We sell equipment to factories that make flexible LED strip, and they keep asking for a pick and place machine that fills a whole web at once. The strips run side by side on one web, usually 17 lanes across 250 mm, 0.5 to 1.5 mm thick, and are slit afterwards. Some jobs have more and narrower lanes, of 8, 10 or 12 mm, and some webs are only 150 mm wide. LEDs and resistors come in standard 8 mm tape. I want room for 68 feeders and 250,000 parts an hour, each within 0.05 mm. We'd build about 60 machines a year.

It goes into an existing reel-to-reel line, where the web arrives 880 to 900 mm above the floor, depending on the plant. The bay is 3.5 m long and 3.2 m wide, with the operator's screen counted in every position it can take. Many of these plants are on upper floors, so stay under 2,000 kg. They have 380 V three-phase with neutral at 50 Hz, of which we may take 6 kW, and compressed air at 0.5 MPa. Operators change reels and clear dropped parts all day. If somebody opens the machine or hits a stop button, everything has to stop, and it mustn't restart by itself.

Aim for 70,000 euros to build, feeders included. Anything we spend on tooling has to come back within the first year's machines. Customers change product every few days: they accept a careful manual set-up for that, but not a machine that needs a specialist to keep it running.

**Design reasoning**

## One second for 68 parts

250,000 parts an hour is 69 a second. The parts weigh almost nothing, so the loads come from the machine's own moving masses. The cases that size it are a head reversing, a head running away into its stop, and a web that must lie still and flat while 17 parts land on it.

A small head that picks parts singly can't do this. One stroke of 33 mm down and up at 0.4 m/s takes 0.215 s, with an acceleration of 16 m/s². So nozzles stand in rows of 17 and pick from 17 feeders at once. At a pitch of 14.7 mm a row covers 17 × 14.7 = 250 mm, the whole web.

Four rows give 68 nozzles for 68 feeders. I put two rows on each of two heads, so that one head picks while the other places. A single head with two rows would give half the rate.

Feeders are 14 mm wide, so lanes of 8, 10 and 12 mm are placed in two passes, with nozzles at 16, 20 or 24 mm. Holders and feeder locators slide and are locked by hand, set by camera. Motors for 136 settings would break the price.

## The web moves, the beam stands

A travelling beam over a standing web would have to step about 140 kg of tube and face bar, plus the heads. A table weighs an estimated 35 kg. So the beam is fixed and the table steps the web under it.

Each head serves two feeder banks on its own side, 475 and 741 mm from the web's middle. The inner bank stands 48 mm further back, which puts each bank under its own nozzle row.

## Driving the heads

A head weighs about 23 kg and runs at 2.5 m/s. A 25 × 25 ball screw would need 6,000 rpm, but with 900 mm between bearings it whirls at about 4,900. I use iron-core linear motors, 550 N continuous and 1,300 N peak, on one magnet track that both heads share.

A cycle covers 1,482 mm in three moves and has three lift strokes. At 1,090 N it takes 0.59 + 0.16 + 0.65 = 1.40 s, and the motor's effective force is then about 520 N. That gives 68 × 3,600 / 1.40 = 175,000 parts an hour, before the table's returns are counted.

Each forcer pulls 3 kN toward the magnets. Four size 25 carriages share it, 750 N each against 26.5 kN.

A runaway head brings 72 J, and its drive adds 1,300 N × 25 mm = 33 J. Each shock absorber takes 136 J. Heads that run into each other meet only rubber buffers, and what these can take is still to be calculated.

## A closed beam on short columns

The beam is a steel tube, 150 × 200 × 10 mm, with an 18 mm face bar. An open section would twist under heads that hang in front of it. Even if both heads could stand at mid-span together, they would bend it by only 0.007 mm (451 N over 1,760 mm, I = 36.8 million mm⁴). Both heads at peak force push the columns sideways by less than 0.01 mm, even counted as free cantilevers.

## Seventeen tips down together

Each row has a 200 W servo with a brake and a 12 × 10 ball screw. It gives 0.64 × 2π / 0.010 × 0.9 = 360 N. Accelerating 2 kg upward at 16 m/s² needs 52 N; the rest is there for the inertia of motor and screw and for the nozzle springs. Each nozzle has 5 mm of spring travel on a ball spline that keeps its angle. Slides, arms and plates are milled 6061, because every gram here costs cycle time.

## Holding and stepping the web

The platen is 330 × 800 mm with 133 suction holes. Its working stroke is 720 mm, and both nozzle rows stay above it at either end. Clamp strips hold the edges with a lip only 1 mm thick, so the outermost nozzles can work beside it. Two 20 mm cylinders at 0.2 MPa pull each strip down with 94 N.

A 750 W servo turns a 25 × 25 screw at 1,440 rpm for 0.6 m/s and gives 540 N, or 1,620 N at its peak. Table, screw and rotor together act like about 70 kg, so 10 m/s² needs 700 N. With its far end free the screw would whirl near 500 rpm, so a bearing carries that end, and the limit rises to about 2,190.

While the table returns, a perforated belt over a suction bed holds the web. The suction presses with about 105 N, which at a friction of 0.25 costs 0.7 N m. The stepper gives 1.8.

## Sixty a year, without tooling

Cast frames would need large patterns and add weight. Base, bed, columns and beam are sawn S235 tube and laser-cut plate, welded and stress relieved. Only their seats are then milled, so each seat stands proud or carries 2 mm to remove. The cabinet's skins are 2 mm DC01, laser cut, bent where needed and powder coated. Most moving parts and the feeder seats are milled aluminium. Motors, rails, screws, splines, valves, feeders and switchgear are bought.

## Stopping people-safe

Three stop buttons and coded switches on the hood and both service doors open a safety relay. With screws alone, a door could come off while the heads run. The relay calls a quick stop, in which a head needs 72 J / 1,300 N = 55 mm. After 0.3 s it takes the drives' torque, drops two contactors in series and dumps the air. The pump and the fans are fed through these contactors too; ahead of them, they would run on after a stop. Only a reset button clears it. That starts the fans but not the pump, because the controller drops the pump's starter at each stop. It also lets the air back in, though, and the clamp strips can then move.

## Cables, assembly and service

Three drag chains carry cables and hoses to the heads and the table. Each nozzle has its own 4 mm tube, bowed so that it stays slack with the lift down.

The conveyor frames and the bed go on the levelled base first, then table, belt, columns and beam. The beam is squared to the table's rails before its joints are reamed and dowelled. The head carriages run on from the left end while it still has no magnets; the last magnets follow. Heads, feeders, electrics and covers come after that. A hatch opens to the pump and air settings, and each pillar has a service door.

## Check against the brief

- **Rate:** missed. 175,000 an hour as worked above, less the time for the table's returns; starting the lifts while the heads still move would shorten the cycle, but at 1,090 N the head motors reach their continuous 550 N at 1.40 × (520 / 550)² = 1.25 s, or 196,000 an hour. The full 250,000 needs a cycle of 68 × 3,600 / 250,000 = 0.98 s, returns included. Would you accept the lower rate, or should we work out what faster heads and lifts cost in power and price?
- **0.05 mm:** missed. Standard 8 mm tape lets a part lie up to 0.25 mm off centre in its pocket. The springs' push may shift the tips by an estimated 0.02 mm. A row is placed as one, so a part picked off-centre can't be corrected alone, and nozzles don't rotate. A device that centres each part has to be designed, and the result measured.
- **68 feeders for 8 mm tape, 17 lanes, webs of 250 by 0.5 to 1.5 mm:** met; the clamps open by 9 mm. Narrow lanes need two passes.
- **150 mm webs:** not shown. Both clamp strips reach only down to 195 mm; below that, one strip and the vacuum hold the web. Whether its free edge stays flat must be tested; if not, the second strip has to reach further in.
- **Web height:** met, 880 mm, or 900 with the feet screwed out by 20.
- **Bay:** met, 3,136 of 3,500 mm over the rear stop button and about 2,820 of 3,200 mm with the screen at its widest.
- **Mass:** not shown. All pieces add up to an estimated 1,840 of 2,000 kg, without the missing guards, trolleys, trays and centring device. These have to be added in, and the machine weighed.
- **6 kW:** to be tested. All drives, pump and supplies at full rating add up to 6.1 kW, but they don't all peak together. These are outputs, so the draw over a cycle, losses included, has to be worked out before release.
- **380 V and air:** met. The 400 V units run 5% under their rating, inside the usual 10%, and the clamps need 0.2 of the 0.5 MPa.
- **Stopping:** missed. Hood, service doors and buttons stop every axis, the pump and the fans, though a stop may drop the parts on the nozzles. A reset still lets air back to the clamps, so the dump valve needs a relay that the controller drops at each stop and closes only when the operator starts the machine. The screwed hatch needs a coded switch in the stop circuit as well, and the air and vacuum regulators must then be within reach with the hatch shut, because they can't be set with air and pump off. Where their knobs and gauges go has to be worked out first. Also, a gap of about 165 mm above the feeders and the open top of the front conveyor still let a hand reach moving parts. Both need a guard or light curtain after a risk assessment, with room left for the heads and a way in to change feeders, thread the web and clean the table.
- **Reels and dropped parts:** missed. The reels' trolleys are still to be designed, with places for 68 reels and a way past them for the spent tape. A stainless deck between platen and screw catches parts dropped over the web. Those dropped between it and the feeders fall to the base, and need trays that aren't in the model yet.
- **Manual set-up:** to be tested. Slides, locks and cameras serve it, but 136 settings by hand take time. Upkeep without a specialist isn't shown either; both have to be tried with ordinary operators.
- **70,000 euros and tooling:** not costed. The shared magnet track, hand-locked pitch, and frames and covers made without tooling serve it. The parts list must be priced before release.

The model that follows has no switch on the hatch and no relay for the dump valve, still has the regulators behind the hatch, and lacks the guards at those two openings, the reel trolleys, the trays for dropped parts and the centring device. We won't release it for building until it has all that is asked for above, the open points are settled, and we have your answer on the rate.

design.py (build123d, millimetres) builds the pieces and their assembly, and ends with product, the parts list, where each made piece names the folder of its shop programs. Its other words: bodies: what moves as one, the first standing still; joins: how the copies of a body hold; joints: a tree, each at 0 in the pose drawn; stops: copies that meet at the end of a range; loops: pins that close a linkage; couples: gears, screws, belts and cables; cables: drawn only; order: each copy with the way it comes from, and how far; show: about six seconds of the product at work; yearly: how many are made in a year; spec: the ratings, loads, sizes and flows of such a product; drives: what moves each axis; tools: tool points with their payload; tolerances: datums, sizes and fits that matter, by piece. Part 1 of 7:

FILE: design.py
"""Pick and place machine for flexible LED strip: two heads, four modules of 17 nozzles, 68 feeders."""
import math
from collections import defaultdict
from contextlib import contextmanager
from functools import cache

from build123d import *


# X runs across the cabinet and Y along the web; heights are above the floor. A pair is a span, from and to.
# In a made piece, a hole of 3, 4, 5, 6, 8, 10, 12, 16 or 20 is tapped, unless it is called reamed, bored or plain.
CLEAR = {3: 3.4, 4: 4.5, 5: 5.5, 6: 6.6, 8: 9, 10: 11, 12: 13.5}  # ISO 273 clearance holes
SINK = {3: 6.5, 4: 8.5, 5: 9.5, 6: 11, 8: 14.5}  # counterbores for ISO 4762 heads
COARSE = {3: 0.5, 4: 0.7, 5: 0.8, 6: 1, 8: 1.25, 10: 1.5, 12: 1.75, 16: 2, 20: 2.5}
CLINCH_NUTS = {4: (5.4, 7.9), 5: (6.4, 8.7)}  # self-clinching nuts: hole, body
PANEL_HOLE = 6.6  # an M5 cover screw, with room for welded frames
BEARING_GRIP, SEAT_GRIP = 0.006, 0.015  # k5 journals, N7 seats; only one ring of each bearing is pressed
FACING = 2  # milled off the seats of a weldment after welding
WEB_Z, WEB_W = 880, 250  # the web is 0.5 to 1.5 thick


def grid(us, vs):
    return [(u, v) for u in us for v in vs]


def both(size, middle=0):
    return (middle - size, middle + size)


def row(count, pitch, middle=0):
    return [middle + pitch * (k - (count - 1) / 2) for k in range(count)]


def circle(d, angles=(45, 135, 225, 315), middle=(0, 0)):
    return [(middle[0] + d / 2 * math.cos(math.radians(a)), middle[1] + d / 2 * math.sin(math.radians(a))) for a in angles]


# Base and conveyor frames
BASE_TUBE, BASE_WALL = 80, 8
BASE_X, BASE_Y, BASE_Z = 1000, 398, (110, 562)
BASE_RAIL_Y, BULKHEAD_Y = BASE_Y - BASE_TUBE / 2, BASE_Y - 18
BASE_LEVELS = (BASE_Z[0] + BASE_TUBE / 2, BASE_Z[1] - BASE_TUBE / 2)
LEG_X = (258, 960)
LEG_BOLTS = (215, 320, 425)
BASE_TOP = (BASE_Z[1], BASE_Z[1] + 20)
BASE_SEAT = BASE_TOP[1] - FACING
FRAME_TUBE, FRAME_WALL, TIE_WALL = 60, 5, 6
FRAME_LEVELS = (140, 550)
FRONT_POSTS, REAR_POSTS = (-1518, -888, -428), (428, 1268)
FRONT_SHROUD_SCREWS, REAR_SHROUD_SCREWS, POST_SCREWS = (-1505, -973, -441), (441, 1255), (252, 461)
BASE_FOOT_Y, END_FOOT_Y, FRAME_FOOT_X = 285, 346, 205
FOOT_D, FOOT_PLATE, STUD_HOLE = 140, (130, 60, 20), 24
CABLE_HOLE, LEAD_HOLE, BAY_HOLE, HEAD_RISER, BAY_RISER, TRUNK_Z = 80, 20, 32, (350, 106), (608, -110), 420
CHAIN_WAYS, BEAM_WAYS, BAY_WAYS = [(u, v) for v, u in grid(row(6, 9), (-6, 2.5))], grid([11], both(9)), circle(10, (90, 210, 330))  # one for each cable
BUFFER, STOP_PIN, LIFT_STOP_PIN, STOP_PIN_L, DOWEL = 20, 10, 16, 22, 10

# Profile rails by size: rail (width, height, waist, hole pitch, screw, hole, counterbore, its depth), carriage (height, gap, width, length, block, holes along, across, depth)
RAILS = {12: (12, 8, 10, 25, 3, 3.5, 6, 4.5), 20: (20, 17.5, 14.6, 60, 5, 6, 9.5, 8.5), 25: (23, 22, 16.6, 60, 6, 7, 11, 9)}
CARRIAGES = {12: (13, 3, 27, 45.4, 32.4, 20, 20, 3.5), 20: (30, 4.6, 44, 77.5, 50.5, 36, 32, 6), 25: (40, 5.5, 48, 84, 58, 35, 35, 8)}

# Ball screw drives. The screw's shoulder lies at z = 0, the motor above it, the bracket's foot toward +y.
LIFT_DRIVE = dict(d=12, lead=10, thread=95, journal=(10, 36), end=(8, 15), nut=(24, 30), flange=(40, 10, 30), nut_circle=32, nut_angles=(45, 135, 225, 315), screw=4,
                  housing=(34, 17), square=(42, 10), housing_circle=42, lock_nut=(16, 8), coupling=(30, 34), motor=(60, 116), pilot=50, motor_circle=70, shaft=(14, 30),
                  motor_screw=5, shelf=10, axis=40, width=62, foot=12, foot_screw=5, foot_holes=grid(both(22), (40, 62)))
TABLE_DRIVE = dict(d=25, lead=25, thread=1340, journal=(20, 64), end=(17, 25), nut=(47, 45), flange=(74, 12, 56), nut_circle=60, nut_angles=(30, 150, 210, 330), screw=6,
                   housing=(57, 30), square=(68, 22), housing_circle=70, lock_nut=(30, 11), coupling=(40, 50), motor=(80, 137), pilot=70, motor_circle=90, shaft=(19, 35),
                   motor_screw=6, shelf=14, axis=60, width=90, foot=20, foot_screw=8, foot_holes=grid(both(33), (70, 98)))
MOTOR_FLANGE, SHAFT_GAP, GUARD_T = 8, 2, 1.5
# The table's screw is fixed at the motor and carried by a floating bearing at its far end: with its root of 21 it whirls from 2190 rpm, and runs at 1440 at most.
FAR_BEARING, FAR_JOURNAL_L = 6204, 18
CIRCLIP_GROOVE, CIRCLIP_T, CIRCLIP_W, CIRCLIP_LUG, CIRCLIP_GAP, CIRCLIP_HOLE = (19, 1.3), 1.2, 2.6, 4, 3.6, 2  # DIN 471, shaft 20

# Bed
BED_X, BED_Y, BED_Z, BED_DOWELS = 212, (-1660, 1290), (BASE_SEAT - FACING, BASE_SEAT + 18), grid([-197], both(290))
BED_SCREW_X, BED_BASE_SCREWS, BED_HOSE_Y = 197, (-250, 0, 250), -490
BED_TUBE, BED_WALL, BED_TUBE_Y, BED_RAIL_X, BED_END_T = (60, 140), 6, (-1640, 620), 110, 15
RAIL_PAD_W, RAIL_PAD_Z, RAIL_PAD_L, RAIL_SHOULDER = 40, (BED_Z[1] + BED_TUBE[1], 757), 1900, 3
BRIDGE_Z, BRIDGE_L = (652, 670), 150
TABLE_RAIL_L, TABLE_STOP_T = 1690, 20

# Table
TABLE_AT, TABLE_TRAVEL = -1010, 1200  # it comes right forward only to be threaded and cleaned
WORK_STROKE = (390, 1110)  # the web's feed for each clamping: the platen lies under both nozzle rows all the way
TABLE_MIDDLE = TABLE_AT + TABLE_TRAVEL / 2
PLATEN_SIZE, PLATEN_Z, FLOOR_T = (330, 800), (860, WEB_Z), 3
SUCTION_X, SUCTION_Y, SUCTION_D, GROOVE = row(7, 36), row(19, 40), 2, (12, 10)
SADDLE_SIZE, SADDLE_Z, TABLE_BLOCK_Y = (420, 540), (787, 807), 190
TABLE_CHEEK_X, TABLE_CHEEK_T, TABLE_BOLTS = 156, 15, row(4, 130)
TABLE_SHOULDER, TABLE_NUT, NUT_SHIM, NUT_BLOCK_SCREWS = 270, 20, 1, grid(both(28), both(12, -2.5))
CLAMP_X, CLAMP_Y, CLAMP_EDGE, CLAMP_T, CLAMP_LIP = 187, 230, (121, 142), 6, (10, 1)
CLAMP_SCREW_X, CLAMP_SETTING, CLAMP_EAR_W = 181, 55, 50  # the strip is set in to webs of 195; narrower ones are held by the fixed edge's strip and the vacuum
CLAMP_SPAN, POST_SIZE, POST_BUSH = 40, (16, 72), (28, 70)  # a guide post beside each cylinder takes the strip's tilting moment
CYLINDER_Y, POST_Y = both(CLAMP_SPAN / 2, CLAMP_Y)
CYLINDER_L, CYLINDER_STROKE, CLAMP_SPARE = 53, 10, 1  # the strip meets the platen while the piston still has stroke to spare
CLAMP_LIFT, CLAMP_BLOCK_Z = CYLINDER_STROKE - CLAMP_SPARE, (SADDLE_Z[1] + CYLINDER_L + CLAMP_SPARE, WEB_Z + 1)
RAMP_L, RAMP_T, RAMP_SCREWS = 45, 1, grid(both(152), [866])
DECK_X, DECK_Z, DECK_SCREWS = 140, (814, 854), row(3, 110)
DECK_SEAM, DECK_BRIDGE_T = -1450, 25
TABLE_CHAIN_X, TABLE_CHAIN_BOW = 168, -330
CHAIN_H, CHAIN_WALL, CHAIN_SCREW = 26, 1.5, 12
SADDLE_HOSE_Y, DISTRIBUTOR_AT, WEB_SENSORS = -110, (170, -50), grid([-112], (-1622, 644))

# Belt conveyor and width guide
BELT_SIDE_X, BELT_SIDE_Y, BELT_SIDE_TOP, BELT_SIDE_SCREWS = (150, 162), (662, 1284), 920, (740, 970, 1200)
BELT_ROLLER_D, BELT_T, BELT_W, BELT_ROLLERS = 50, 2, 270, (700, 1240)
CROWN = (0.25, 60)  # drop and length of the tapered ends that centre the belt
BELT_AXIS_Z = WEB_Z - BELT_T - BELT_ROLLER_D / 2
BELT_MOTOR, BELT_PULLEY_X = (BELT_ROLLERS[1], BELT_AXIS_Z - 125), 164
PULLEY_GUARD_W, PULLEY_GUARD_Z, GUARD_POST_L, GUARD_POSTS = 60, (690, 882), 30, grid(BELT_ROLLERS[1:], (765, 815))
SUCTION_BED_Y, SUCTION_BED_T, SUCTION_BED_SCREWS, SUCTION_PORT = (760, 1180), 20, row(3, 160, 970), 900
BELT_LANES, LANE_SIZE, LANE_ORIFICE = row(5, 50), (6, 380, 4), 1.5  # the orifices keep lanes that the web leaves open from spoiling the vacuum
LANE_VENT = 11  # an open groove to each side keeps a lane's vacuum from spreading under the belt
WIDTH_SCREWS, WIDTH_Z, WIDTH_TRAVEL, WIDTH_LEAD = both(130, 970), 901, 230, 2
GUIDE_X, GUIDE_T, GUIDE_Y, GUIDE_Z = WEB_W / 2 + 1, 10, (760, 1180), (WEB_Z + 0.1, 918)
NARROW_STOP, WIDE_STOP = (970, WIDTH_Z), (1000, WIDTH_Z)

# Columns and beam
COLUMN_X, COLUMN_TUBE, COLUMN_PLATE, COLUMN_BOLT, PLATE_T = 880, 150, 220, 93, 18
BEAM_X, BEAM_Y, BEAM_Z, BEAM_TUBE, BEAM_WALL = 990, -7, 1010, (150, 200), 10
BEAM_FACE, FACE_BAR_Z = -100, (936, 1084)
HEAD_RAIL_Z, HEAD_RAIL_L = both(62, BEAM_Z), 1940
MAGNET_SIZE, MAGNETS, MAGNET_SCREWS = (320, 72, 10), row(6, 320), grid(both(80), both(30))
STOP_BLOCK_T, STOP_BLOCK_H, STOP_BLOCK_SCREWS, ABSORBER_Y, STOP_SENSOR_Y, STRIKE_Z = 25, 38, (-25, 40), -80, -45, 1131
ABSORBER_D, ABSORBER_PITCH, ABSORBER_L, ABSORBER_NOSE, ABSORBER_STROKE = 25, 1.5, 100, 13, 25  # a head of 23 kg brings 72 J at 2.5 m/s, and its drive 33 J more over the stroke
SENSOR_D, SENSOR_PITCH = 8, 1  # IEC 60947-5-2 barrel
TROUGH_Y, TROUGH_Z, TROUGH_X, HEAD_CHAIN_Y, HEAD_CHAIN_W = (68, 140), 930, (300, 760), HEAD_RISER[1], 58

# Heads. In a head's frame, y = 0 is the front of its carriage plate.
HEAD_AT, HEAD_TRAVEL = {"right": 715, "left": 440}, (-10, 748)  # outward from the middle of the web
HEAD_Y, HEAD_HALF, CARRIAGE_T, CARRIAGE_Z, HEAD_BLOCK_X = -155, 186, 15, (916, 1176), 135
FORCER_SIZE, FORCER_SCREWS = (360, 70, 29), grid((-160, -102, 0, 102, 160), both(18, BEAM_Z))
READ_HEAD_SCREWS, STRIKER_X, STRIKER_W, STRIKER_SCREWS = grid(both(12), [1098]), 158, 40, grid(both(12), both(8, STRIKE_Z))
HEAD_BUFFER, HEAD_BUFFER_STUD, HEAD_BUFFER_Z = (40, 28), (8, 23), both(33, 1074)  # a pair about each head's centre of mass meets the other head's
CHAIN_ARM_Z, CHAIN_ARM_SIZE, CHAIN_ARM_SCREWS = 1160, (46, 12), grid(both(15), [1166])
LIFT_X, LIFT_TRAVEL, OVERTRAVEL, LIFT_SHOULDER = 60, 33, 3, 1093  # the tips can go 3 below tape and platen, against their springs
LIFT_RAIL_X, LIFT_RAIL_Z, LIFT_RAIL_L, LIFT_RAIL_SEAT, LIFT_BLOCK_Z = 19, 995, 100, 1, 1010
SLIDE_HALF, SLIDE_Y, SLIDE_Z, NUT_BLOCK_Z, NUT_BLOCK_FRONT = 33.5, (-23, -12), (985, 1067), (1037, 1067), -57
LIFT_ARM_T, LIFT_ARM_SCREWS = 8, ((-18, 992), (-18, 1050), (-32, 1044), (-48, 1044))
ARM_DOWEL, ARM_DOWEL_AT, ARM_LIP = 4, (-18, 1035), 4
ROW_Y, MODULE_T, MODULE_HALF, MODULE_Z, MODULE_SCREW_Z = {"rear": -80, "front": -128}, 12, 158, (939, 1003), (984, 994)
NOZZLES, SPINDLE_REACH, VALVE_PITCH = 17, 14, 15
# Holders and feeders are slid to the product's pitch by camera and locked. Lanes of 8, 10 and 12 are placed in two passes, by 15 nozzles at 16, 12 at 20 or
# 10 at 24; spare holders are parked at the row's ends without their nozzles, and spare feeders come off. From 20 up, feeders for 12 mm tape fit too.
NOZZLE_PITCH = 14.7
HOLDER_W, HOLDER_Z, GUIDE_ROD, GUIDE_ROD_Z, ROD_BORE = 10, (939, 973), 6, (949, 965), 6.03
LOCK_ROD, LOCK_ROD_BORE = 8, 8.03  # the lower rod: the holders are locked on it, and it is held at both ends against the twist of the nozzles' springs
NOZZLE_TIP, NOZZLE_L, SPRING_L = WEB_Z + LIFT_TRAVEL - OVERTRAVEL, 14, 12
SPLINE_D, SPLINE_BORE, SPLINE_ENDS, SPLINE_NUT, SPLINE_NUT_Z = 4, 1.5, (3, 4), (8, 15), 944  # a preloaded ball spline guides each nozzle and keeps its angle
CAMERA_X, CAMERA_Y, CAMERA_Z, CAMERA_FOOT, CAMERA_BRACKET_T = 180, -104, 1028, grid([128], both(10, 1028)), 4
SHELF_T, COVER_Y, COVER_Z, COVER_HALF = 3, (-160, 17), (1166, 1300), 188
VALVE_Y, VALVE_SCREW_X, COVER_SCREWS = {"rear": -92, "front": -132}, 140, grid((-135, -25), [1196])
TUBE_BOW, TUBE_BOW_Z = 56, (1110, 1050)  # the nozzles' tubes stay slack with the lift down at the widest pitch
BOARD_SIZE, BOARD_R, BOARD_T, BOARD_HOLES, STANDOFF_L = (100, 80), 3, 1.6, grid(both(45), both(35)), 10
BOARD_PLUGS, HEAD_BOARDS = {"in": (-27, -32), "out": (-9, -32), "field": (0, 31)}, grid(both(138), [1240])

# Feeder bays. In a bank's frame, y = 0 is the face that the feeders' noses meet, and z = 0 their seat. The reels stand on trolleys of their own
BAY_X, BANK_X, BANK_Z, PICK_Y = 608, 133, 750, -78
BANKS = [(x, HEAD_Y + y - PICK_Y) for x, y in zip(both(BANK_X), ROW_Y.values())]  # the inner bank's pick points lie under the rear row, the outer bank's under the front row
CHEEK_X, CHEEK_T, CHEEK_SCREWS, SHELF_BOLTS = 280, 15, (-300, -200), (-440, -320, -200)
FEEDER_SHELF_X, FEEDER_SHELF_Y, FEEDER_SHELF_Z = (-295, 340), (-490, -150), (715, 735)
SEAT_HALF, SEAT_L, SEAT_T, SEAT_SCREWS = 130, 285, 15, grid(both(97.5), (-230, -70))
FEEDER_L, FEEDER_W, FEEDER_H, FEEDER_PIN_Z, FEEDER_PLUG_Z, TONGUE = 270, 14, WEB_Z - BANK_Z, 119, 14, (18, 8)
FEEDER_PIN, TAPE_GUIDE_Y = 5, (-70, -36)  # the tape lies level with the web, and its guides stand between the nozzle rows
SPROCKET_AT, SPROCKET_TEETH, TAPE_PITCH = (-44, 99.5), 48, 4  # IEC 60286-3 tape
TAPE_TRACK, TAPE_HOLE_X, POCKET_CHANNEL, SPROCKET_T = (-2.9, 5.4), 3.5, (4.6, 3), 0.8  # IEC 60286-3 tape of 8, from the middle of its pockets
FEEDER_MOTORS = {"Feeder index motor": (-54, 60.5), "Feeder peel motor": (-70, 40)}  # at the gear case's face
FEEDER_STOP_Y, FEEDER_STOP_H, FEEDER_STOP_SCREWS, BANK_BOARD_Z = (14, 26), 113, grid(row(4, 75), [-8]), 64
SOCKET_RAIL_SCREWS, SOCKET_LEADS = grid(both(90), [29]), (-110, -70, 70, 110)
LOCATOR_W, LOCATOR_L, LOCATOR_Z, LOCATOR_SCREW_Z, LOCATOR_LEAD_IN = 13, 32, (104, 126), 109, 1
LATCH_Y, LATCH_PIN, LATCH_GROOVE = 8 - FEEDER_L, 4, (6, 4)  # each feeder's sprung pin drops into a groove across the seat, at any pitch
NOZZLE_CAMERA = (-259, 770)
CHUTE_W, CHUTE_SCREWS = 530, grid(row(3, 220), [sum(FEEDER_SHELF_Z) / 2])

# Electrics and air. Places are from the middle of their tray.
TRAY_X, TRAY_SIZE, TRAY_T, TRAY_SCREW_X = 610, (600, 760), 4, 270
TRAY_Z = BASE_Z[0] + BASE_TUBE + TRAY_T
UNITS = {"Head servo drive": ((60, 170, 150), grid((-240, -160), [-150])), "Table servo drive": ((60, 170, 150), [(-80, -150)]),
         "Lift servo drive": ((44, 170, 130), grid(row(4, 64, 90), [-150])), "Stepper drive": ((34, 118, 76), grid((-240, -180), [180])),
         "Control computer": ((200, 260, 120), [(160, 165)]), "Mains filter": ((70, 180, 80), [(-240, -60)])}
SUPPLY_SIZE, SUPPLIES, SUPPLY_SCREWS = (115, 215, 30), grid(row(3, 140, 60), [-190]), grid(both(25), both(75))
DIN_Y, DIN_L, DIN_SCREWS = 200, 560, row(3, 268)  # EN 60715 top-hat rail 35 x 7.5
SWITCHGEAR = {"Circuit breaker": ((72, 84, 72), [-222]), "Contactor": ((45, 78, 86), [-158, -108]), "Branch breaker": ((36, 84, 72), [-62]), "Safety relay": ((45, 100, 114), [-16]),
              "Pump starter": ((45, 110, 96), [34]), "Terminal block": ((45, 56, 48), [84]), "Fuse terminals": ((84, 72, 62), [154]), "Drive fuse terminals": ((64, 72, 62), [230])}
TERMINAL_MODULES = {"Sensor terminal module": (20, (-70, 30)), "Valve terminal module": (6, (-50, 305))}  # sockets, place
DUCT_Y, DUCT_SIZE, DUCT_SCREW_X = 20, (700, 100, 60), 335
EARTH_AT, EARTH_BAR_AT, EARTH_BAR_SCREWS, EARTH_WAYS = (-250, 290), (20, 300), grid(both(115), [0]), row(22, 10)
PUMP_TRAY_Y, PUMP_TRAY_SIZE, PUMP_TRAY_T, PUMP_TRAY_SCREWS = -1203, (560, 540), 6, grid(both(258), both(230))
PUMP_TRAY_Z = FRAME_LEVELS[0] + FRAME_TUBE / 2 + PUMP_TRAY_T
PUMP_AT, PUMP_FEET, AIR_UNIT_AT, CLAMP_VALVE_AT = (80, 0), grid(both(70), both(120)), (-110, -190), (-115, 190)
REGULATORS = {"Pressure regulator": grid([-195], (-80, 140)), "Vacuum regulator": [(-195, 30)]}
AIR_VALVES = {"Blow-off valve": grid([-85], (-50, 10)), "Table vacuum valve": [(-85, 70)], "Dump valve": [(-85, -110)]}
REGULATOR_SCREWS, AIR_VALVE_SCREWS, PUMP_EARTH_AT = grid([0], both(24)), grid([0], both(16)), (205, 200)

# Main cabinet
SKIN = 2
CABINET_X, CABINET_Y, ROOF_Z = 1150, 400, 1450
PILLAR_Z, PILLAR_R, PILLAR_WALL = (70, ROOF_Z - SKIN), 8, 3
DOOR_SIZE, DOOR_AT = (460, 1220), (110, 770)  # service door in each pillar's side
DOOR_SCREW_Y, DOOR_SCREW_Z, LEDGE_W, LEDGE_T = 218, row(3, 560), 44, 5
DOOR_SWITCH_SIZE, DOOR_SWITCH_T, DOOR_SWITCH_AT, DOOR_ACTUATOR_AT = (40, 22), 12, (318, 620), (293, 620)  # on the rear ledge, and beside it on the door
DOOR_SWITCH_SCREWS = grid([DOOR_SWITCH_AT[0]], both(11, DOOR_SWITCH_AT[1]))
STRIP_X, STRIP_W, STRIP_Z = 1074, 88, (794, 1394)
STOP_BUTTON_Z, BUTTON_Z, BUTTON_HOLE = 1340, (1258, 1192, 1126, 1060, 828), 22.3  # IEC 60947-5-1 holes
WRIST_SOCKETS = ((1070, 276), (1070, 220))
PILLAR_CABLE_HOLE, ACCESS_HOLE, PILLAR_EARTHS = (60, TRUNK_Z), 14, {"pillar": (185, 350), "pillar top": (250, 1390)}
PANEL_X, PANEL_SEAM, SILL_Z, SILL_END = (291, 999), 509, 589, 962
PANEL_SCREW_X, PANEL_SCREW_Z, SILL_SCREW_Z = (346, 950), 500, 537
CROSS_TUBE, CROSS_WALL, CROSS_PLUG = 40, 5, 10
CROSS_TUBES = ((-130, 1428), (378, 1428), (378, 935))
CROSS_BOLTS, TUBE_LEDGE = grid([-6], both(9)), (8, 36, 16)
ROOF_SCREW_X, REAR_SCREW_Z = (-950, -346, -40, 40, 346, 950), (926, 944, 1419)
TOWER_AT, TOWER_D, TOWER_LENSES, LENS_H = (1100, -150), 42, (154, 202, 250), 38
MAINS_GLAND, ISOLATOR_AT = (-1072, 270), (-1072, 1100)  # on the back of the left pillar
REAR_FAN, PANEL_EARTH, TOP_EARTH_X = (835, 395), (660, 270), 860

# Hood
HOOD_X, HOOD_BOTTOM, HOOD_R, HOOD_OPEN = 996, 1045, 20, 94
HINGE_AT, HINGE_X, HINGE_L, HINGE_SCREW = (-152, 1454), row(4, 600), 100, (35, 22)
PANE_SIZE, PANE_AT, PANE_LAP, PANE_T, TAPE_T = (910, 300), grid(both(495), [1250]), 12, 4, 1
HANDLE_SIZE, HANDLE_R, HANDLE_Z, HANDLE_SCREWS = (25, 30), 4, 1058, row(5, 460)
HOOD_CHEEK, CHEEK_DEPTH = (991, 994), 25
STRUT_X, STRUT_FOOT, STRUT_HEAD, BOSS_D, BOSS_SPIGOT = 974, (-355, 1092), (-250, 1380), 16, (11, 2.5)
STRUT_L = math.dist(STRUT_FOOT, STRUT_HEAD)
HOOD_STOP = (-CABINET_Y + SKIN + CHEEK_DEPTH + STOP_PIN / 2, 1060)
SWITCH_Y, SWITCH_Z, SWITCH_SIZE, SWITCH_T, ACTUATOR_Z, ACTUATOR_T = -385, 1022, (22, 40), 18, 1067, 9
SWITCH_SCREWS, ACTUATOR_SCREWS = (grid([SWITCH_Y], both(11, z)) for z in (SWITCH_Z, ACTUATOR_Z))
WALL_LEADS = ((-376, 972), (STOP_SENSOR_Y, STRIKE_Z))  # for the cables of hood switch and limit sensor

# Conveyor cabinet
SHROUD_X, RIM_X, RIM_Z, RIM_W, LEAN_Z = 290, 250, 925, 24, 630
LEAN = (SHROUD_X - RIM_X) / (RIM_Z - LEAN_Z)
NOSE_Y, NOSE_Z, NOSE_CHAMFER, NOSE_RIM = -1700, 575, 36, 40
CHIN_Y, TAIL_Y = -1550, 1300
SHROUD_SEAM, TAIL_SCREW_Z, REAR_STOP_AT = 1.5, 490, (-215, 800)  # each left side is a panel of its own, so that no shroud has to fit round its frame
REAR_COVER_SCREWS = grid(both(RIM_X - 13), row(3, 390, 830))
MOUTH_SIZE, MOUTH_Z = (456, 82), 867
VENT_SIZE, VENT_PITCH, VENT_ROWS, VENT_Y = (82, 10), 96, row(6, 31, 377), (-1260, -1212)
FAN_AT, FAN_SIZE, FAN_SCREW, GRILLE_RINGS = (-670, 355), 140, 62.25, (22, 36, 50, 64)
HATCH_AT, HATCH_OPENING, HATCH_SIZE = (PUMP_TRAY_Y, 345), (564, 344), (670, 374)  # to the pump and the air settings
RECESS_SIZE, RECESS_AT, RECESS_DEPTH, AIR_INLET = (124, 78), (-122, 291), 30, (-110, 296)

# Entry guide
APRON_X, APRON_Y, APRON_Z, APRON_R = (-140, 215), (-1765, -1655), (832, 862), 12
APRON_SCREWS = grid(row(4, 56), [841])
ARM_X, ARM_T, ARM_FRONT, ARM_TOP, ARM_BOTTOM, ARM_SCREWS = 127, 12, -1800, 890, 776, (-1740, -1712)
ENTRY_ROLLER_D, ENTRY_ROLLER = 30, (-1784, WEB_Z - 15)
IONISER_AT, IONISER_SCREW, EMITTERS = (-1786, 791), 6, grid(row(3, 68), [0])
EDGE_GUIDE_Y, EDGE_GUIDE_T, EDGE_GUIDE_HOLES = -1726, 1.5, row(11, 20, -10)

# Monitor
PIVOT_AT, PIVOT_D, BRACKET_Z, SWING_ARM_Z = (1178, -200), 20, (1035, 1095), (1097, 1125)
MONITOR_SWING, SWING_STOP_R = (-19, 89), 38  # a pin under the arm meets a horn of the bracket at each end
BRACE_SIZE, BRACE_T, VESA_PLATE_T = (80, 200), 5, 8
CASE_X, CASE_W, CASE_Y, CASE_Z = 1412, 352, (-340, -292), (1059, 1387)
SCREEN_SIZE, SCREEN_Z, VESA = (290, 218), 1242, 100
TRAY_FRONT, TRAY_LIP, MOUSE_Z, MOUSE_FRONT = -460, 28, 912, -440
BACK_SCREWS = grid(both(20), [sum(SWING_ARM_Z) / 2])
HOSE_HOLE, CONDUIT_D = (-345, 998), 22
CONDUIT_CLIP, CONDUIT_OFFSET = (-40, 720), (13, -22)


# ---------------------------------------------------------------- Features
# Each works in the open BuildPart. A spot gives the two coordinates across the axis, in the order x, y, z.
CUT, KEEP = Mode.SUBTRACT, Mode.INTERSECT
MIDDLE = [(0, 0)]
WAYS = {"+x": (1, 0, 0), "-x": (-1, 0, 0), "+y": (0, 1, 0), "-y": (0, -1, 0), "+z": (0, 0, 1), "-z": (0, 0, -1)}


def point(axis, level, spot=(0, 0)):
    k = "xyz".index(axis)
    return (*spot[:k], level, *spot[k:])


def sweep_sketch(sketch, axis, span, mode):
    plane = {"x": Plane.YZ.offset(min(span)), "y": Plane.XZ.offset(-max(span)), "z": Plane.XY.offset(min(span))}[axis]
    extrude(plane * sketch, amount=abs(span[1] - span[0]), dir=plane.z_dir, mode=mode)


def slab(xs, ys, zs, mode=Mode.ADD):
    with Locations(tuple(sum(s) / 2 for s in (xs, ys, zs))):
        Box(*(abs(s[1] - s[0]) for s in (xs, ys, zs)), mode=mode)


def rod(axis, d, span, spots=MIDDLE, mode=Mode.ADD):
    turn = {"x": (0, 90, 0), "y": (90, 0, 0), "z": (0, 0, 0)}[axis]
    with Locations(*[point(axis, sum(span) / 2, s) for s in spots]):
        Cylinder(d / 2, abs(span[1] - span[0]), rotation=turn, mode=mode)


def bore(axis, d, span, spots=MIDDLE):
    rod(axis, d, span, spots, CUT)


def counterbore(axis, screw, span, depth, spots):
    """A clearance hole through the span, sunk for the head at the span's first end."""
    bore(axis, CLEAR[screw], span, spots)
    bore(axis, SINK[screw], (span[0], span[0] + math.copysign(depth, span[1] - span[0])), spots)


def pad(axis, size, r, span, spots=MIDDLE, mode=Mode.ADD):
    """A rectangle with round corners; a slot where the radius is half its width."""
    with BuildSketch() as outline:
        with Locations(*spots):
            if 2 * r >= min(size):
                SlotOverall(max(size), min(size), rotation=90 * (size[1] > size[0]))
            else:
                RectangleRounded(*size, r)
    sweep_sketch(outline.sketch, axis, span, mode)


def window(axis, size, r, span, spots=MIDDLE):
    pad(axis, size, r, span, spots, CUT)


def prism(axis, corners, span, mode=Mode.ADD):
    """An outline of corners (u, v) or (u, v, radius), drawn along the axis."""
    with BuildSketch() as outline:
        Polygon(*[c[:2] for c in corners], align=None)
        for u, v, r in (c for c in corners if len(c) == 3):
            fillet(outline.vertices().sort_by_distance((u, v, 0))[0], r)
    sweep_sketch(outline.sketch, axis, span, mode)


def hexagon(flats, span, mode=Mode.ADD):
    prism("z", circle(flats / math.cos(math.pi / 6), range(0, 360, 60)), span, mode)


def tube(axis, size, wall, span, spot=(0, 0)):
    pad(axis, size, 1.5 * wall, span, [spot])
    window(axis, (size[0] - 2 * wall, size[1] - 2 * wall), 0.5 * wall, span, [spot])


def fold(axis, line, t, span, r=None, mode=Mode.ADD):
    """Sheet of thickness t to the left of a line, bent at its corners to the inside radius r."""
    ways = [(Vector(*b[:2]) - Vector(*a[:2])).normalized() for a, b in zip(line, line[1:])]
    right, left = [], []
    for k, corner in enumerate(line):
        a, b = ways[max(k - 1, 0)], ways[min(k, len(ways) - 1)]
        inner = Vector(*corner[:2]) + Vector(-a.Y - b.Y, a.X + b.X) * (t / (1 + a.dot(b)))
        radius, turns_left = corner[2] if len(corner) == 3 else r or t, a.cross(b).Z > 0
        count = 3 if 0 < k < len(ways) else 2
        right.append((*corner[:2], radius + t * turns_left)[:count])
        left.append((inner.X, inner.Y, radius + t * (not turns_left))[:count])
    prism(axis, right + left[::-1], span, mode)


def turned(profile, mode=Mode.ADD):
    """A profile of (radius, z), revolved about z."""
    with BuildSketch(Plane.XZ) as section:
        Polygon(*profile, align=None)
    revolve(section.sketch, Axis.Z, mode=mode)


def lead_in(side, d, level, spots=MIDDLE, size=0.5):
    """A chamfer at the mouth of a bore that opens to that side."""
    with Locations(*[place * Pos(0, 0, -size / 2) for place in facing(side, level, spots)]):
        Cone(d / 2, d / 2 + size, size, mode=CUT)


def drill_point(side, d, level, spots=MIDDLE):
    """The cone at the floor of a blind hole that opens to that side."""
    with Locations(*[place * Pos(0, 0, -0.15 * d) for place in facing(side, level, spots)]):
        Cone(0, d / 2, 0.3 * d, mode=CUT)


def facing(side, level, spots=MIDDLE):
    """Places whose z points to that side."""
    turn = {"+x": (0, 90, 0), "-x": (0, -90, 0), "+y": (-90, 0, 0), "-y": (90, 0, 0), "+z": (0, 0, 0), "-z": (180, 0, 0)}[side]
    return [Location(point(side[1], level, s), turn) for s in spots]


def other_hand(piece):
    with BuildPart() as p:
        add(piece)
        mirror(about=Plane.YZ, mode=Mode.REPLACE)
    return p.part


# ---------------------------------------------------------------- Parts list
STEEL, SHEET, ALU, ALU_SHEET, STAINLESS = "mild steel S235", "steel DC01", "aluminium 6061-T6", "aluminium 5052-H32", "stainless steel 304"
WHITE, BLUE, DARK, BLACK, SILVER = "#eeeeec paint", "#1474dc paint", "#26282b paint", "#1c1d20 anodised", "anodised aluminium"
pieces = {}


def made(name, material, finish, **more):
    pieces[name] = {"folder": name.lower().replace(" ", "_"), "material": material, "finish": finish, **more}


def bought(name, sold_as, material, finish, grams, threads=(), **more):
    pieces[name] = {"bought": sold_as, "material": material, "finish": finish, "grams": grams, "threads": list(threads), **more}


def thread(axis, d, span, spots=MIDDLE, male=False, pitch=None):
    return [{"male": male, "d": d, "pitch": pitch or COARSE[d], "from": point(axis, span[0], s), "to": point(axis, span[1], s)} for s in spots]


# ---------------------------------------------------------------- Standard parts
CAP_HEADS = {3: (5.5, 2.5), 4: (7, 3), 5: (8.5, 4), 6: (10, 5), 8: (13, 6), 10: (16, 8), 12: (18, 10)}  # ISO 4762: head, key
BUTTON_HEADS = {3: (5.7, 2), 4: (7.6, 2.5), 5: (9.5, 3), 6: (10.5, 4)}  # ISO 7380: head, key
BEARINGS = {625: (5, 8.5, 16, 5), 688: (8, 10.6, 16, 5), 6001: (12, 17.1, 28, 8), 6204: (20, 28.6, 47, 14)}  # bore, inner ring, outside, width


@cache
def make_cap_screw(d, length):
    head, key = CAP_HEADS[d]
    with BuildPart() as p:
        rod("z", d, (-length, 0))
        rod("z", head, (0, d))
        hexagon(key, (0.45 * d, d), CUT)
    return p.part


@cache
def make_button_screw(d, length):
    head, key = BUTTON_HEADS[d]
    with BuildPart() as p:
        turned([(0, -length), (d / 2, -length), (d / 2, 0), (head / 2, 0), (head / 2, 0.15 * d), (0.3 * head, 0.55 * d), (0, 0.55 * d)])
        hexagon(key, (0.2 * d, d), CUT)
    return p.part


@cache
def make_set_screw(d, length):
    with BuildPart() as p:
        turned([(0, -length), (0.38 * d, -length), (d / 2, 0.12 * d - length), (d / 2, 0), (0, 0)])
        hexagon(d / 2, (-0.45 * d, 0), CUT)
    return p.part


@cache
def make_clinch_nut(d):
    shank, body = CLINCH_NUTS[d]
    with BuildPart() as p:
        rod("z", shank, (-0.9, 0))
        rod("z", body, (0, 2))
        bore("z", d, (-0.9, 2))
    return p.part


def grommet(hole, d, t, rim=3):
    """A rubber ring of bore d for that hole in a wall of thickness t; its small lip is pushed through."""
    r, lip = hole / 2, min(1.5, (hole - d) / 5)
    with BuildPart() as p:
        turned([(d / 2, -t - 3), (r + lip, -t - 3), (r + lip, -t), (r, -t), (r, 0), (r + rim, 0), (r + rim - 1, rim), (d / 2, rim)])
    return p.part


bought("Lead grommet", "quick-fit rubber grommet, pushed in from one side, for a 20 mm hole, 20 x 15, 3 mm panel", "rubber", "black rubber", 2.2)
bought("Wall grommet", "rubber grommet for an 80 mm hole, 80 x 72, 3 mm panel", "rubber", "black rubber", 14)
bought("Riser grommet", "split multi-cable sealing grommet for an 80 mm hole, 14 ways of 4 to 8 mm with blanks, 20 mm plate, IP54", "rubber", "black rubber", 140)
bought("Bay grommet", "split multi-cable sealing grommet for a 32 mm hole, 3 ways of 5 to 7 mm, 20 mm plate, IP54", "rubber", "black rubber", 24)
bought("Hole plug", "flat blind rubber grommet for a 14 mm hole, 2 mm panel", "rubber", "#eeeeec rubber", 0.7)


@cache
def make_lead_grommet():
    return grommet(LEAD_HOLE, 15, PILLAR_WALL)


@cache
def make_wall_grommet():
    return grommet(CABLE_HOLE, 72, PILLAR_WALL)


def cable_seal(hole, d, ways):
    t = BASE_TOP[1] - BASE_TOP[0]
    with BuildPart() as p:
        add(grommet(hole, 0, t))
        bore("z", d, both(2 * t), ways)
    return p.part


@cache
def make_riser_grommet():
    return cable_seal(CABLE_HOLE, 8.1, CHAIN_WAYS + BEAM_WAYS)


@cache
def make_bay_grommet():
    return cable_seal(BAY_HOLE, 7.1, BAY_WAYS)


@cache
def make_hole_plug():
    with BuildPart() as p:
        r = ACCESS_HOLE / 2
        turned([(0, 0), (r - 1.5, 0), (r - 1.5, -SKIN - 2), (r, -SKIN - 2), (r + 0.5, -SKIN), (r, -SKIN), (r, 0), (r + 1.25, 0), (r + 0.5, 1), (0, 1)])
    return p.part


pieces["Dowel"], pieces["Arm dowel"] = {"bought": "ISO2338 10x30"}, {"bought": "ISO2338 4x14"}


def dowel(d, length):
    with BuildPart() as p:
        rod("z", d, (0, length))
        chamfer(p.edges().filter_by(GeomType.CIRCLE), d / 10)
    return p.part


@cache
def make_dowel():
    return dowel(DOWEL, 30)


@cache
def make_arm_dowel():
    return dowel(ARM_DOWEL, 14)


for number in BEARINGS:
    pieces[f"Bearing {number} inner ring"] = pieces[f"Bearing {number} outer ring"] = {"bought": f"BEARING {number}"}


@cache
def make_bearing_inner_ring(number):
    d, ring, _, width = BEARINGS[number]
    with BuildPart() as p:
        rod("z", ring, (0, width))
        bore("z", d, (0, width))
    return p.part


@cache
def make_bearing_outer_ring(number):
    _, ring, d, width = BEARINGS[number]
    with BuildPart() as p:
        rod("z", d, (0, width))
        bore("z", ring + 0.1, (0, width))
    return p.part


bought("Buffer", "rubber buffer 20 x 20, stud M6 x 10", "rubber", "black rubber", 14, thread("z", 6, (0, -10), male=True))


def rubber_buffer(d, height, stud, length):
    with BuildPart() as p:
        turned([(0, -length), (stud / 2, -length), (stud / 2, 0), (d / 2, 0), (d / 2, height - 2), (d / 2 - 2, height), (0, height)])
    return p.part


@cache
def make_buffer():
    return rubber_buffer(BUFFER, BUFFER, 6, 10)


bought("Stop pin", "steel stop pin with urethane buffer sleeve 10 x 22, M5", "rubber", "black rubber", 8, thread("z", 5, (0, -8), male=True))
bought("Lift stop pin", "steel stop pin with urethane buffer sleeve 16 x 22, M10", "rubber", "black rubber", 28, thread("z", 10, (0, -14), male=True))


def stop_pin(d, stud, length):
    with BuildPart() as p:
        rod("z", stud, (-length, 0))
        rod("z", d, (0, STOP_PIN_L))
        hexagon(0.6 * stud, (STOP_PIN_L - 4, STOP_PIN_L), CUT)
    return p.part


@cache
def make_stop_pin():
    return stop_pin(STOP_PIN, 5, 8)


@cache
def make_lift_stop_pin():
    return stop_pin(LIFT_STOP_PIN, 10, 14)


SENSOR_THREAD = thread("z", SENSOR_D, (-22, 0), male=True, pitch=SENSOR_PITCH)
bought("Limit sensor", "optical limit sensor M8 x 1 with background suppression, range set up to 50 mm, 24 V", "stainless steel", "nickel", 12, SENSOR_THREAD)


@cache
def make_limit_sensor():  # trips 3 before the stop is met, and stays clear while the stop gives
    with BuildPart() as p:
        rod("z", SENSOR_D, (-22, BUFFER / 2))
        hexagon(13, (0, 4))
        rod("z", 5, (-26, -22))
    return p.part


bought("Vacuum fitting", "push-in pneumatic fitting M6, 6 mm tube, straight, 10 bar", "brass", "nickel", 9, thread("z", 6, (0, -5), male=True))


@cache
def make_vacuum_fitting():
    with BuildPart() as p:
        rod("z", 6, (-5, 0))
        hexagon(12, (0, 4))
        rod("z", 11.8, (4, 17))
        bore("z", 3.5, (-5, 17))
        bore("z", 6, (3, 17))
    return p.part


# ---------------------------------------------------------------- Base and conveyor frames
BASE_OUT, BASE_IN = BASE_TUBE / 2, BASE_TUBE / 2 - BASE_WALL
FRAME_OUT, FRAME_IN = FRAME_TUBE / 2, FRAME_TUBE / 2 - FRAME_WALL
for name in ("Base bottom rail", "Base top rail", "Base leg", "Base tie", "Base top", "Foot plate", "Front frame rail", "Rear frame rail", "Frame post", "Frame tie"):
    made(name, STEEL, DARK)
for name in ("Base floor", "Bulkhead"):
    made(name, SHEET, DARK)


@cache
def make_base_bottom_rail():
    with BuildPart() as p:
        tube("x", (BASE_TUBE, BASE_TUBE), BASE_WALL, both(BASE_X))
        bore("y", 5, (-BASE_OUT, -BASE_IN), [(s * x, 0) for x in PANEL_SCREW_X for s in (-1, 1)])
        bore("z", 5, (BASE_IN, BASE_OUT), [(s * x, 0) for x in both(TRAY_SCREW_X, TRAY_X) for s in (-1, 1)])
        bore("z", STUD_HOLE, (-BASE_OUT, -BASE_IN), grid(both(LEG_X[1]), [BASE_RAIL_Y - END_FOOT_Y]))
    return p.part


@cache
def make_base_top_rail():
    with BuildPart() as p:
        tube("x", (BASE_TUBE, BASE_TUBE), BASE_WALL, both(BASE_X))
        bore("y", 5, (-BASE_OUT, -BASE_IN), [(s * x, z - BASE_LEVELS[1]) for x in PANEL_SCREW_X for s in (-1, 1) for z in (PANEL_SCREW_Z, SILL_SCREW_Z)])
    return p.part


@cache
def make_base_leg():
    with BuildPart() as p:
        tube("z", (BASE_TUBE, BASE_TUBE), BASE_WALL, (BASE_Z[0] + BASE_TUBE, BASE_Z[1] - BASE_TUBE))
        bore("y", 8, (-BASE_OUT, -BASE_IN), grid([0], LEG_BOLTS))
    return p.part


@cache
def make_base_tie():
    with BuildPart() as p:
        tube("y", (BASE_TUBE, BASE_TUBE), BASE_WALL, both(BASE_Y - BASE_TUBE))
        bore("z", STUD_HOLE, (-BASE_OUT, -BASE_IN), grid([0], both(BASE_FOOT_Y)))  # for a foot's stud, or as a vent
    return p.part


@cache
def make_base_top():
    with BuildPart() as p:
        pad("z", (2 * BASE_X - 4, 2 * BASE_Y - 50), 10, BASE_TOP)
        window("z", (340, 620), 40, BASE_TOP)  # closed by the bed
        seats = (BASE_SEAT, BASE_TOP[1])  # of bed, columns and feeder stands, milled in one plane
        slab(both(BED_X + 3), both(BASE_Y), seats, CUT)
        bore("z", DOWEL, BASE_TOP, BED_DOWELS)  # reamed with the bed, once that is bolted down
        bore("z", 6, BASE_TOP, grid(both(BED_SCREW_X), BED_BASE_SCREWS))
        for s in (-1, 1):
            window("z", (COLUMN_PLATE + 40, COLUMN_PLATE + 10), 11, seats, [(s * (COLUMN_X + 15), BEAM_Y)])
            window("z", (34, 260), 11, seats, grid(both(CHEEK_X, s * BAY_X), [FEEDER_SHELF_Y[1] - 122]))
            for hole, (x, y) in ((CABLE_HOLE, HEAD_RISER), (BAY_HOLE, BAY_RISER)):
                bore("z", hole, BASE_TOP, [(s * x, y)])
            bore("z", 12, BASE_TOP, grid(both(COLUMN_BOLT, s * COLUMN_X), both(COLUMN_BOLT, BEAM_Y)))
            bore("z", DOWEL, BASE_TOP, grid([s * COLUMN_X], both(COLUMN_BOLT, BEAM_Y)))  # reamed
            bore("z", CLEAR[8], BASE_TOP, grid(both(CHEEK_X, s * BAY_X), CHEEK_SCREWS))
    return p.part


@cache
def make_base_floor():  # closes the electrical compartment between the trays
    with BuildPart() as p:
        pad("z", (2 * LEG_X[0] + 40, 2 * (BASE_Y - BASE_TUBE) - 2), 5, (0, SKIN))
    return p.part


@cache
def make_bulkhead():  # closes it toward a conveyor cabinet
    with BuildPart() as p:
        slab(both(LEG_X[0] - BASE_OUT), both(PILLAR_WALL / 2), (BASE_Z[0] + BASE_TUBE, BASE_Z[1] - BASE_TUBE))
        bore("y", CABLE_HOLE, both(PILLAR_WALL / 2), [(0, TRUNK_Z)])
    return p.part


@cache
def make_foot_plate():
    with BuildPart() as p:
        pad("z", FOOT_PLATE[:2], 5, (-FOOT_PLATE[2], 0))
        bore("z", 20, (-FOOT_PLATE[2], 0))
    return p.part


def frame_rail(posts, cover_screws):
    with BuildPart() as p:
        tube("y", (FRAME_TUBE, FRAME_TUBE), FRAME_WALL, (posts[0] - FRAME_OUT, posts[-1] + FRAME_OUT))
        bore("x", 5, both(FRAME_OUT), grid(cover_screws, [0]))
    return p.part


@cache
def make_front_frame_rail():
    with BuildPart() as p:
        add(frame_rail(FRONT_POSTS, FRONT_SHROUD_SCREWS))
        bore("z", 5, (FRAME_IN, FRAME_OUT), [(0, PUMP_TRAY_Y + y) for _, y in PUMP_TRAY_SCREWS[:2]])
    return p.part


@cache
def make_rear_frame_rail():
    return frame_rail(REAR_POSTS, REAR_SHROUD_SCREWS)


@cache
def make_frame_post():
    with BuildPart() as p:
        tube("z", (FRAME_TUBE, FRAME_TUBE), FRAME_WALL, (FRAME_LEVELS[0] + FRAME_OUT, FRAME_LEVELS[1] - FRAME_OUT))
        bore("x", 5, both(FRAME_OUT), grid([0], POST_SCREWS))
        bore("y", 5, (-FRAME_OUT, -FRAME_IN), [(0, TAIL_SCREW_Z)])
        bore("y", 9.5, (FRAME_IN, FRAME_OUT), grid([0], LEG_BOLTS))
        bore("y", 18, (-FRAME_OUT, -FRAME_IN), grid([0], LEG_BOLTS))  # the way in for bolt and key
    return p.part


@cache
def make_frame_tie():
    with BuildPart() as p:
        tube("x", (FRAME_TUBE, FRAME_TUBE), TIE_WALL, both(LEG_X[0] - FRAME_OUT))
        bore("z", 6, (0, FRAME_OUT), grid(both(BED_SCREW_X), [0]))
        bore("z", STUD_HOLE, (-FRAME_OUT, 0), grid(both(FRAME_FOOT_X), [0]))
    return p.part


bought("Levelling foot", "machine levelling mount M20, steel disc 140 on a rubber pad, 1500 kg", "steel", "blackened steel", 1900, thread("z", 20, (50, 135), male=True))
pieces["Foot nut"] = {"bought": "ISO4035 M20"}


@cache
def make_levelling_foot():
    with BuildPart() as p:
        turned([(0, 0), (FOOT_D / 2, 0), (FOOT_D / 2, 18), (24, 36), (0, 36)])
        fillet(p.edges().filter_by(GeomType.CIRCLE).group_by(Axis.Z)[1], 10)
        hexagon(30, (36, 50))
        rod("z", 20, (50, 135))
    return p.part


@cache
def make_foot_nut():
    with BuildPart() as p:
        hexagon(30, (0, 10))
        bore("z", 20, (0, 10))
    return p.part


# ---------------------------------------------------------------- Rails and ball screw drives
def rail_section(size, play):
    width, h, waist = RAILS[size][:3]
    w, n = width / 2 + play, waist / 2 + play
    half = [(w, -play), (w, 0.45 * h), (n, 0.58 * h), (n, 0.68 * h), (w, 0.8 * h), (w, 0.95 * h + play), (w - 0.05 * h, h + play)]
    return half + [(-y, z) for y, z in half[::-1]]


def rail_holes(size, length, middle=0):
    return row((length - 10) // RAILS[size][3] + 1, RAILS[size][3], middle)


def carriage_holes(size):
    return grid(both(CARRIAGES[size][5] / 2), both(CARRIAGES[size][6] / 2))


def profile_rail(size, length):
    _, h, _, _, _, hole, head, sink = RAILS[size]
    with BuildPart() as p:
        prism("x", rail_section(size, 0), both(length / 2))
        with Locations(*[(x, 0, h) for x in rail_holes(size, length)]):
            CounterBoreHole(hole / 2, head / 2, sink)
    return p.part


def rail_carriage(size):
    h, gap, w, length, block, _, _, deep = CARRIAGES[size]
    with BuildPart() as p:
        slab(both(block / 2), both(w / 2), (gap, h))
        slab(both(length / 2), both(w / 2 - 0.5), (gap, h - 1))  # end caps and wipers
        prism("x", rail_section(size, 0.05), both(length), CUT)
        bore("z", RAILS[size][4], (h - deep, h), carriage_holes(size))
    return p.part


def list_rail(axis, size, sold_as, grams):
    h, deep = CARRIAGES[size][0], CARRIAGES[size][-1]
    bought(f"{axis} rail", sold_as, "bearing steel", "ground steel", grams[0])
    bought(f"{axis} rail carriage", sold_as, "bearing steel", "ground steel", grams[1], thread("z", RAILS[size][4], (h, h - deep), carriage_holes(size)))


def motor_level(drive):
    return drive["journal"][1] + drive["end"][1] + SHAFT_GAP + drive["shaft"][1]


def coupling_screws(drive):
    start = drive["journal"][1] + 1
    return grid([0], (start + 6, start + drive["coupling"][1] - 6))


def guard_screws(drive):
    return grid(both(drive["width"] / 2 - 8), [drive["housing"][1] / 2])


def nut_holes(drive):
    return circle(drive["nut_circle"], drive["nut_angles"])


def ball_screw(drive, floating=0):
    (journal, journal_l), (end, end_l) = drive["journal"], drive["end"]
    with BuildPart() as p:
        rod("z", drive["d"], (-drive["thread"], 0))
        rod("z", journal, (0, journal_l))
        rod("z", journal + BEARING_GRIP, (-drive["thread"] - floating, 0))
        rod("z", end, (journal_l, journal_l + end_l))
    return p.part


def ball_nut(drive):
    (d, length), (flange, t, flats) = drive["nut"], drive["flange"]
    with BuildPart() as p:
        rod("z", flange, (0, t))
        slab(both(flange), both(flats / 2), (0, t), KEEP)
        rod("z", d - 0.02, (-length, 0))
        bore("z", drive["d"] + 0.2, (-length, t))
        bore("z", CLEAR[drive["screw"]], (0, t), nut_holes(drive))
    return p.part


def support_housing(drive):
    (d, length), (square, t) = drive["housing"], drive["square"]
    with BuildPart() as p:
        rod("z", d - 0.02, (0, length))
        pad("z", (square, square), square / 8, (length, length + t))
        bore("z", drive["lock_nut"][0] + 0.1, (0, length + t))
        bore("z", drive["lock_nut"][0] + 6.1, (4.95, length + t - 4.95))  # the pair of angular-contact races
        bore("z", CLEAR[drive["screw"]], (length, length + t), circle(drive["housing_circle"]))
    return p.part


def support_rings(drive):
    (d, nut), length = drive["lock_nut"], drive["housing"][1] + drive["square"][1]
    with BuildPart() as p:
        rod("z", d, (0, length + nut))  # collars and lock nut
        rod("z", d + 6, (5, length - 5))
        bore("z", drive["journal"][0], (0, length + nut))
    return p.part

def coupling(drive):
    (d, length), start = drive["coupling"], drive["journal"][1] + 1
    with BuildPart() as p:
        rod("z", d, (start, start + length))
        for z in row(3, 3, start + length / 2):  # bellows
            turned([(d / 2 - 3, z - 0.75), (d, z - 0.75), (d, z + 0.75), (d / 2 - 3, z + 0.75)], CUT)
        bore("z", drive["end"][0], (start, start + length))
        bore("z", drive["shaft"][0], (start + drive["end"][1], start + length))
        for axis in "xy":
            bore(axis, drive["screw"], (-d / 2, 0), coupling_screws(drive))
    return p.part


def servo(drive):
    (side, length), holes = drive["motor"], circle(drive["motor_circle"])
    with BuildPart() as p:
        pad("z", (side, side), 4, (0, length))
        bore("z", 3.2 * drive["motor_screw"], (MOTOR_FLANGE, length), holes)
        slab(both(10), (side / 2, side / 2 + 8), (length - 26, length - 6))  # encoder socket
        slab(both(10), (side / 2, side / 2 + 8), (length - 62, length - 42))  # power and brake socket
        rod("z", drive["pilot"] - 0.02, (-3, 0))
        bore("z", drive["shaft"][0] + 0.1, (-3, length - 10))
        bore("z", 0.55 * side + 1, (15, length - 55))
        bore("z", CLEAR[drive["motor_screw"]], (0, MOTOR_FLANGE), holes)
    return p.part


def servo_rotor(drive):
    (side, length), (d, shaft) = drive["motor"], drive["shaft"]
    with BuildPart() as p:
        rod("z", d, (-shaft, length - 11))
        rod("z", 0.55 * side, (15.1, length - 55.1))
    return p.part


def drive_bracket(drive):
    top, half, foot, seat = motor_level(drive), drive["width"] / 2, drive["axis"], drive["housing"][1]
    with BuildPart() as p:
        slab(both(half), (-half, foot), (0, top))
        inside, ceiling = foot - drive["foot"], top - drive["shelf"]
        prism("x", [(-half, seat), (inside, seat, 6.5), (inside, ceiling, 6.5), (-half, ceiling)], both(half), CUT)
        bore("z", drive["housing"][0], (0, seat))
        bore("z", drive["pilot"], (ceiling - 7, top))
        lead_in("+z", drive["pilot"], top)
        lead_in("+z", drive["housing"][0], seat)
        bore("z", drive["screw"], (0, seat), circle(drive["housing_circle"]))
        bore("z", drive["motor_screw"], (ceiling - 7, top), circle(drive["motor_circle"]))
        bore("y", CLEAR[drive["foot_screw"]], (foot - drive["foot"], foot), drive["foot_holes"])
        bore("y", 4, (-half, 11 - half), guard_screws(drive))
    return p.part


def coupling_guard(drive):
    half, back = drive["width"] / 2, drive["axis"] - drive["foot"] + 3
    with BuildPart() as p:
        fold("z", [(half + 2, back), (half + 2, -half), (-half - 2, -half), (-half - 2, back)], GUARD_T, (1, motor_level(drive) - 4))
        bore("y", CLEAR[4], (-half - GUARD_T, -half), guard_screws(drive))
    return p.part


def list_drive(axis, drive, screw, support, motor, grams):
    nut_start = drive["housing"][1] + drive["square"][1]
    lock = (drive["journal"][0], (nut_start, nut_start + drive["lock_nut"][1]))
    bought(f"{axis} ball screw", screw, "bearing steel", "bright steel", grams[0], thread("z", *lock, male=True, pitch=1))
    bought(f"{axis} ball nut", screw, "bearing steel", "grey steel", grams[1])
    bought(f"{axis} bearing housing", support, "steel", "blackened steel", grams[2])
    bought(f"{axis} bearing rings", support, "bearing steel", "ground steel", grams[3], thread("z", *lock, pitch=1))
    bought(f"{axis} coupling", f"bellows coupling, bores {drive['end'][0]} and {drive['shaft'][0]}", "aluminium", "aluminium", grams[4],
           [t for side in "xy" for spot, (d, _) in zip(coupling_screws(drive), (drive["end"], drive["shaft"]))
            for t in thread(side, drive["screw"], (-drive["coupling"][0] / 2, -d / 2), [spot])])
    bought(f"{axis} servo", motor, "aluminium", "black paint", grams[5])
    bought(f"{axis} servo rotor", motor, "steel", "ground steel", grams[6])
    made(f"{axis} drive bracket", ALU, BLACK)
    made(f"{axis} coupling guard", ALU_SHEET, BLACK)


# ---------------------------------------------------------------- Bed and table
for name in ("Bed plate", "Bed tube", "Rail pad", "Bed bridge", "Bed end", "Deck bridge"):
    made(name, STEEL, DARK)
BED_SCREWS = grid(both(BED_SCREW_X), FRONT_POSTS + BED_BASE_SCREWS + REAR_POSTS)
BED_WINDOWS = (-1350, -650, 560, 1050)
TABLE_STOP_Y = TABLE_TRAVEL / 2 + SADDLE_SIZE[1] / 2 + BUFFER + TABLE_STOP_T / 2
TABLE_AXIS_Z, TABLE_SCREW_END = BRIDGE_Z[1] + TABLE_DRIVE["axis"], TABLE_SHOULDER - TABLE_DRIVE["thread"]
BRIDGE_HOLES = grid(both(33), both(14))
SADDLE_MIDDLE = sum(SADDLE_Z) / 2
TABLE_BLOCKS = grid(both(BED_RAIL_X), both(TABLE_BLOCK_Y))
TABLE_BLOCK_SCREWS = [(x + v, y + u) for x, y in TABLE_BLOCKS for u, v in carriage_holes(20)]
CYLINDER_SCREWS, DISTRIBUTOR_SCREWS = [(-11, -11), (11, 11)], grid(both(12, DISTRIBUTOR_AT[0]), [DISTRIBUTOR_AT[1]])


@cache
def make_bed_plate():
    with BuildPart() as p:
        pad("z", (2 * BED_X, BED_Y[1] - BED_Y[0]), 10, BED_Z, [(0, sum(BED_Y) / 2)])
        window("z", (120, 200), 30, BED_Z, grid([0], BED_WINDOWS))
        window("z", (36, 60), 18, BED_Z, grid(both(TABLE_CHAIN_X), [BED_HOSE_Y]))
        for span in (both(REAR_POSTS[0] + 42), *[both(35, y) for y in (*FRONT_POSTS[:2], REAR_POSTS[1])]):  # milled seats
            slab(both(BED_X), span, (BED_Z[0], BASE_SEAT), CUT)
        bore("z", 7.5, BED_Z, BED_SCREWS)
        bore("z", DOWEL, BED_Z, BED_DOWELS)  # reamed
        bore("z", CLEAR[6], BED_Z, grid(both(sum(BELT_SIDE_X) / 2), BELT_SIDE_SCREWS))
        bore("z", 5, BED_Z, grid(both(CHAIN_SCREW, TABLE_CHAIN_X), [TABLE_MIDDLE]))
    return p.part


@cache
def make_bed_tube():
    with BuildPart() as p:
        tube("y", BED_TUBE, BED_WALL, BED_TUBE_Y)
        bore("x", 9, both(BED_TUBE[0] / 2))  # vent
    return p.part


@cache
def make_rail_pad():
    with BuildPart() as p:
        slab(both(RAIL_PAD_W / 2), both(RAIL_PAD_L / 2), RAIL_PAD_Z)
        slab((RAILS[20][0] / 2, RAIL_PAD_W / 2), both(TABLE_RAIL_L / 2), (RAIL_PAD_Z[1], RAIL_PAD_Z[1] + RAIL_SHOULDER))  # the rail's reference edge
        bore("z", 5, RAIL_PAD_Z, grid([0], rail_holes(20, TABLE_RAIL_L)))
        bore("z", 8, RAIL_PAD_Z, grid([0], both(TABLE_STOP_Y)))
    return p.part


@cache
def make_bed_bridge():
    with BuildPart() as p:
        slab(both(BED_RAIL_X - BED_TUBE[0] / 2), both(BRIDGE_L / 2), (BRIDGE_Z[0], BRIDGE_Z[1] + FACING))
        slab(both(64), both(BRIDGE_L / 2), (BRIDGE_Z[1], BRIDGE_Z[1] + FACING), CUT)  # milled in one set-up with the rail seats
        bore("z", 8, BRIDGE_Z, BRIDGE_HOLES + grid(both(50), [0]))
    return p.part


@cache
def make_bed_end():
    top = DECK_Z[1] - SKIN
    with BuildPart() as p:
        prism("y", [(-150, BED_Z[1]), (150, BED_Z[1]), (150, 760), (DECK_X - 8, 800), (DECK_X - 8, top), (8 - DECK_X, top), (8 - DECK_X, 800), (-150, 760)], both(BED_END_T / 2))
        bore("y", CLEAR[6], both(BED_END_T / 2), APRON_SCREWS)
        bore("z", 5, (top - 14, top), grid(DECK_SCREWS, [0]))
    return p.part


list_rail("Table", 20, "profile rail and carriage 20, standard, 1690 long, 17.8 kN", (3735, 300))
list_drive("Table", TABLE_DRIVE, "ball screw and nut 25 x 25, thread 1340 long, 16.6 kN", "support unit FK20, paired angular-contact bearings 7204, lock nut",
           "AC servo motor 80, 750 W, 2.4 N m, 3000 rpm, 17-bit encoder", (5350, 620, 900, 300, 110, 1900, 700))
for name in ("Screw end block", "Table nut block", "Saddle", "Table cheek", "Table stop", "Clamp block", "Clamp strip"):
    made(name, ALU, SILVER)
made("Platen", ALU, "#23272f anodised")
made("Platen floor", ALU_SHEET, BLACK)
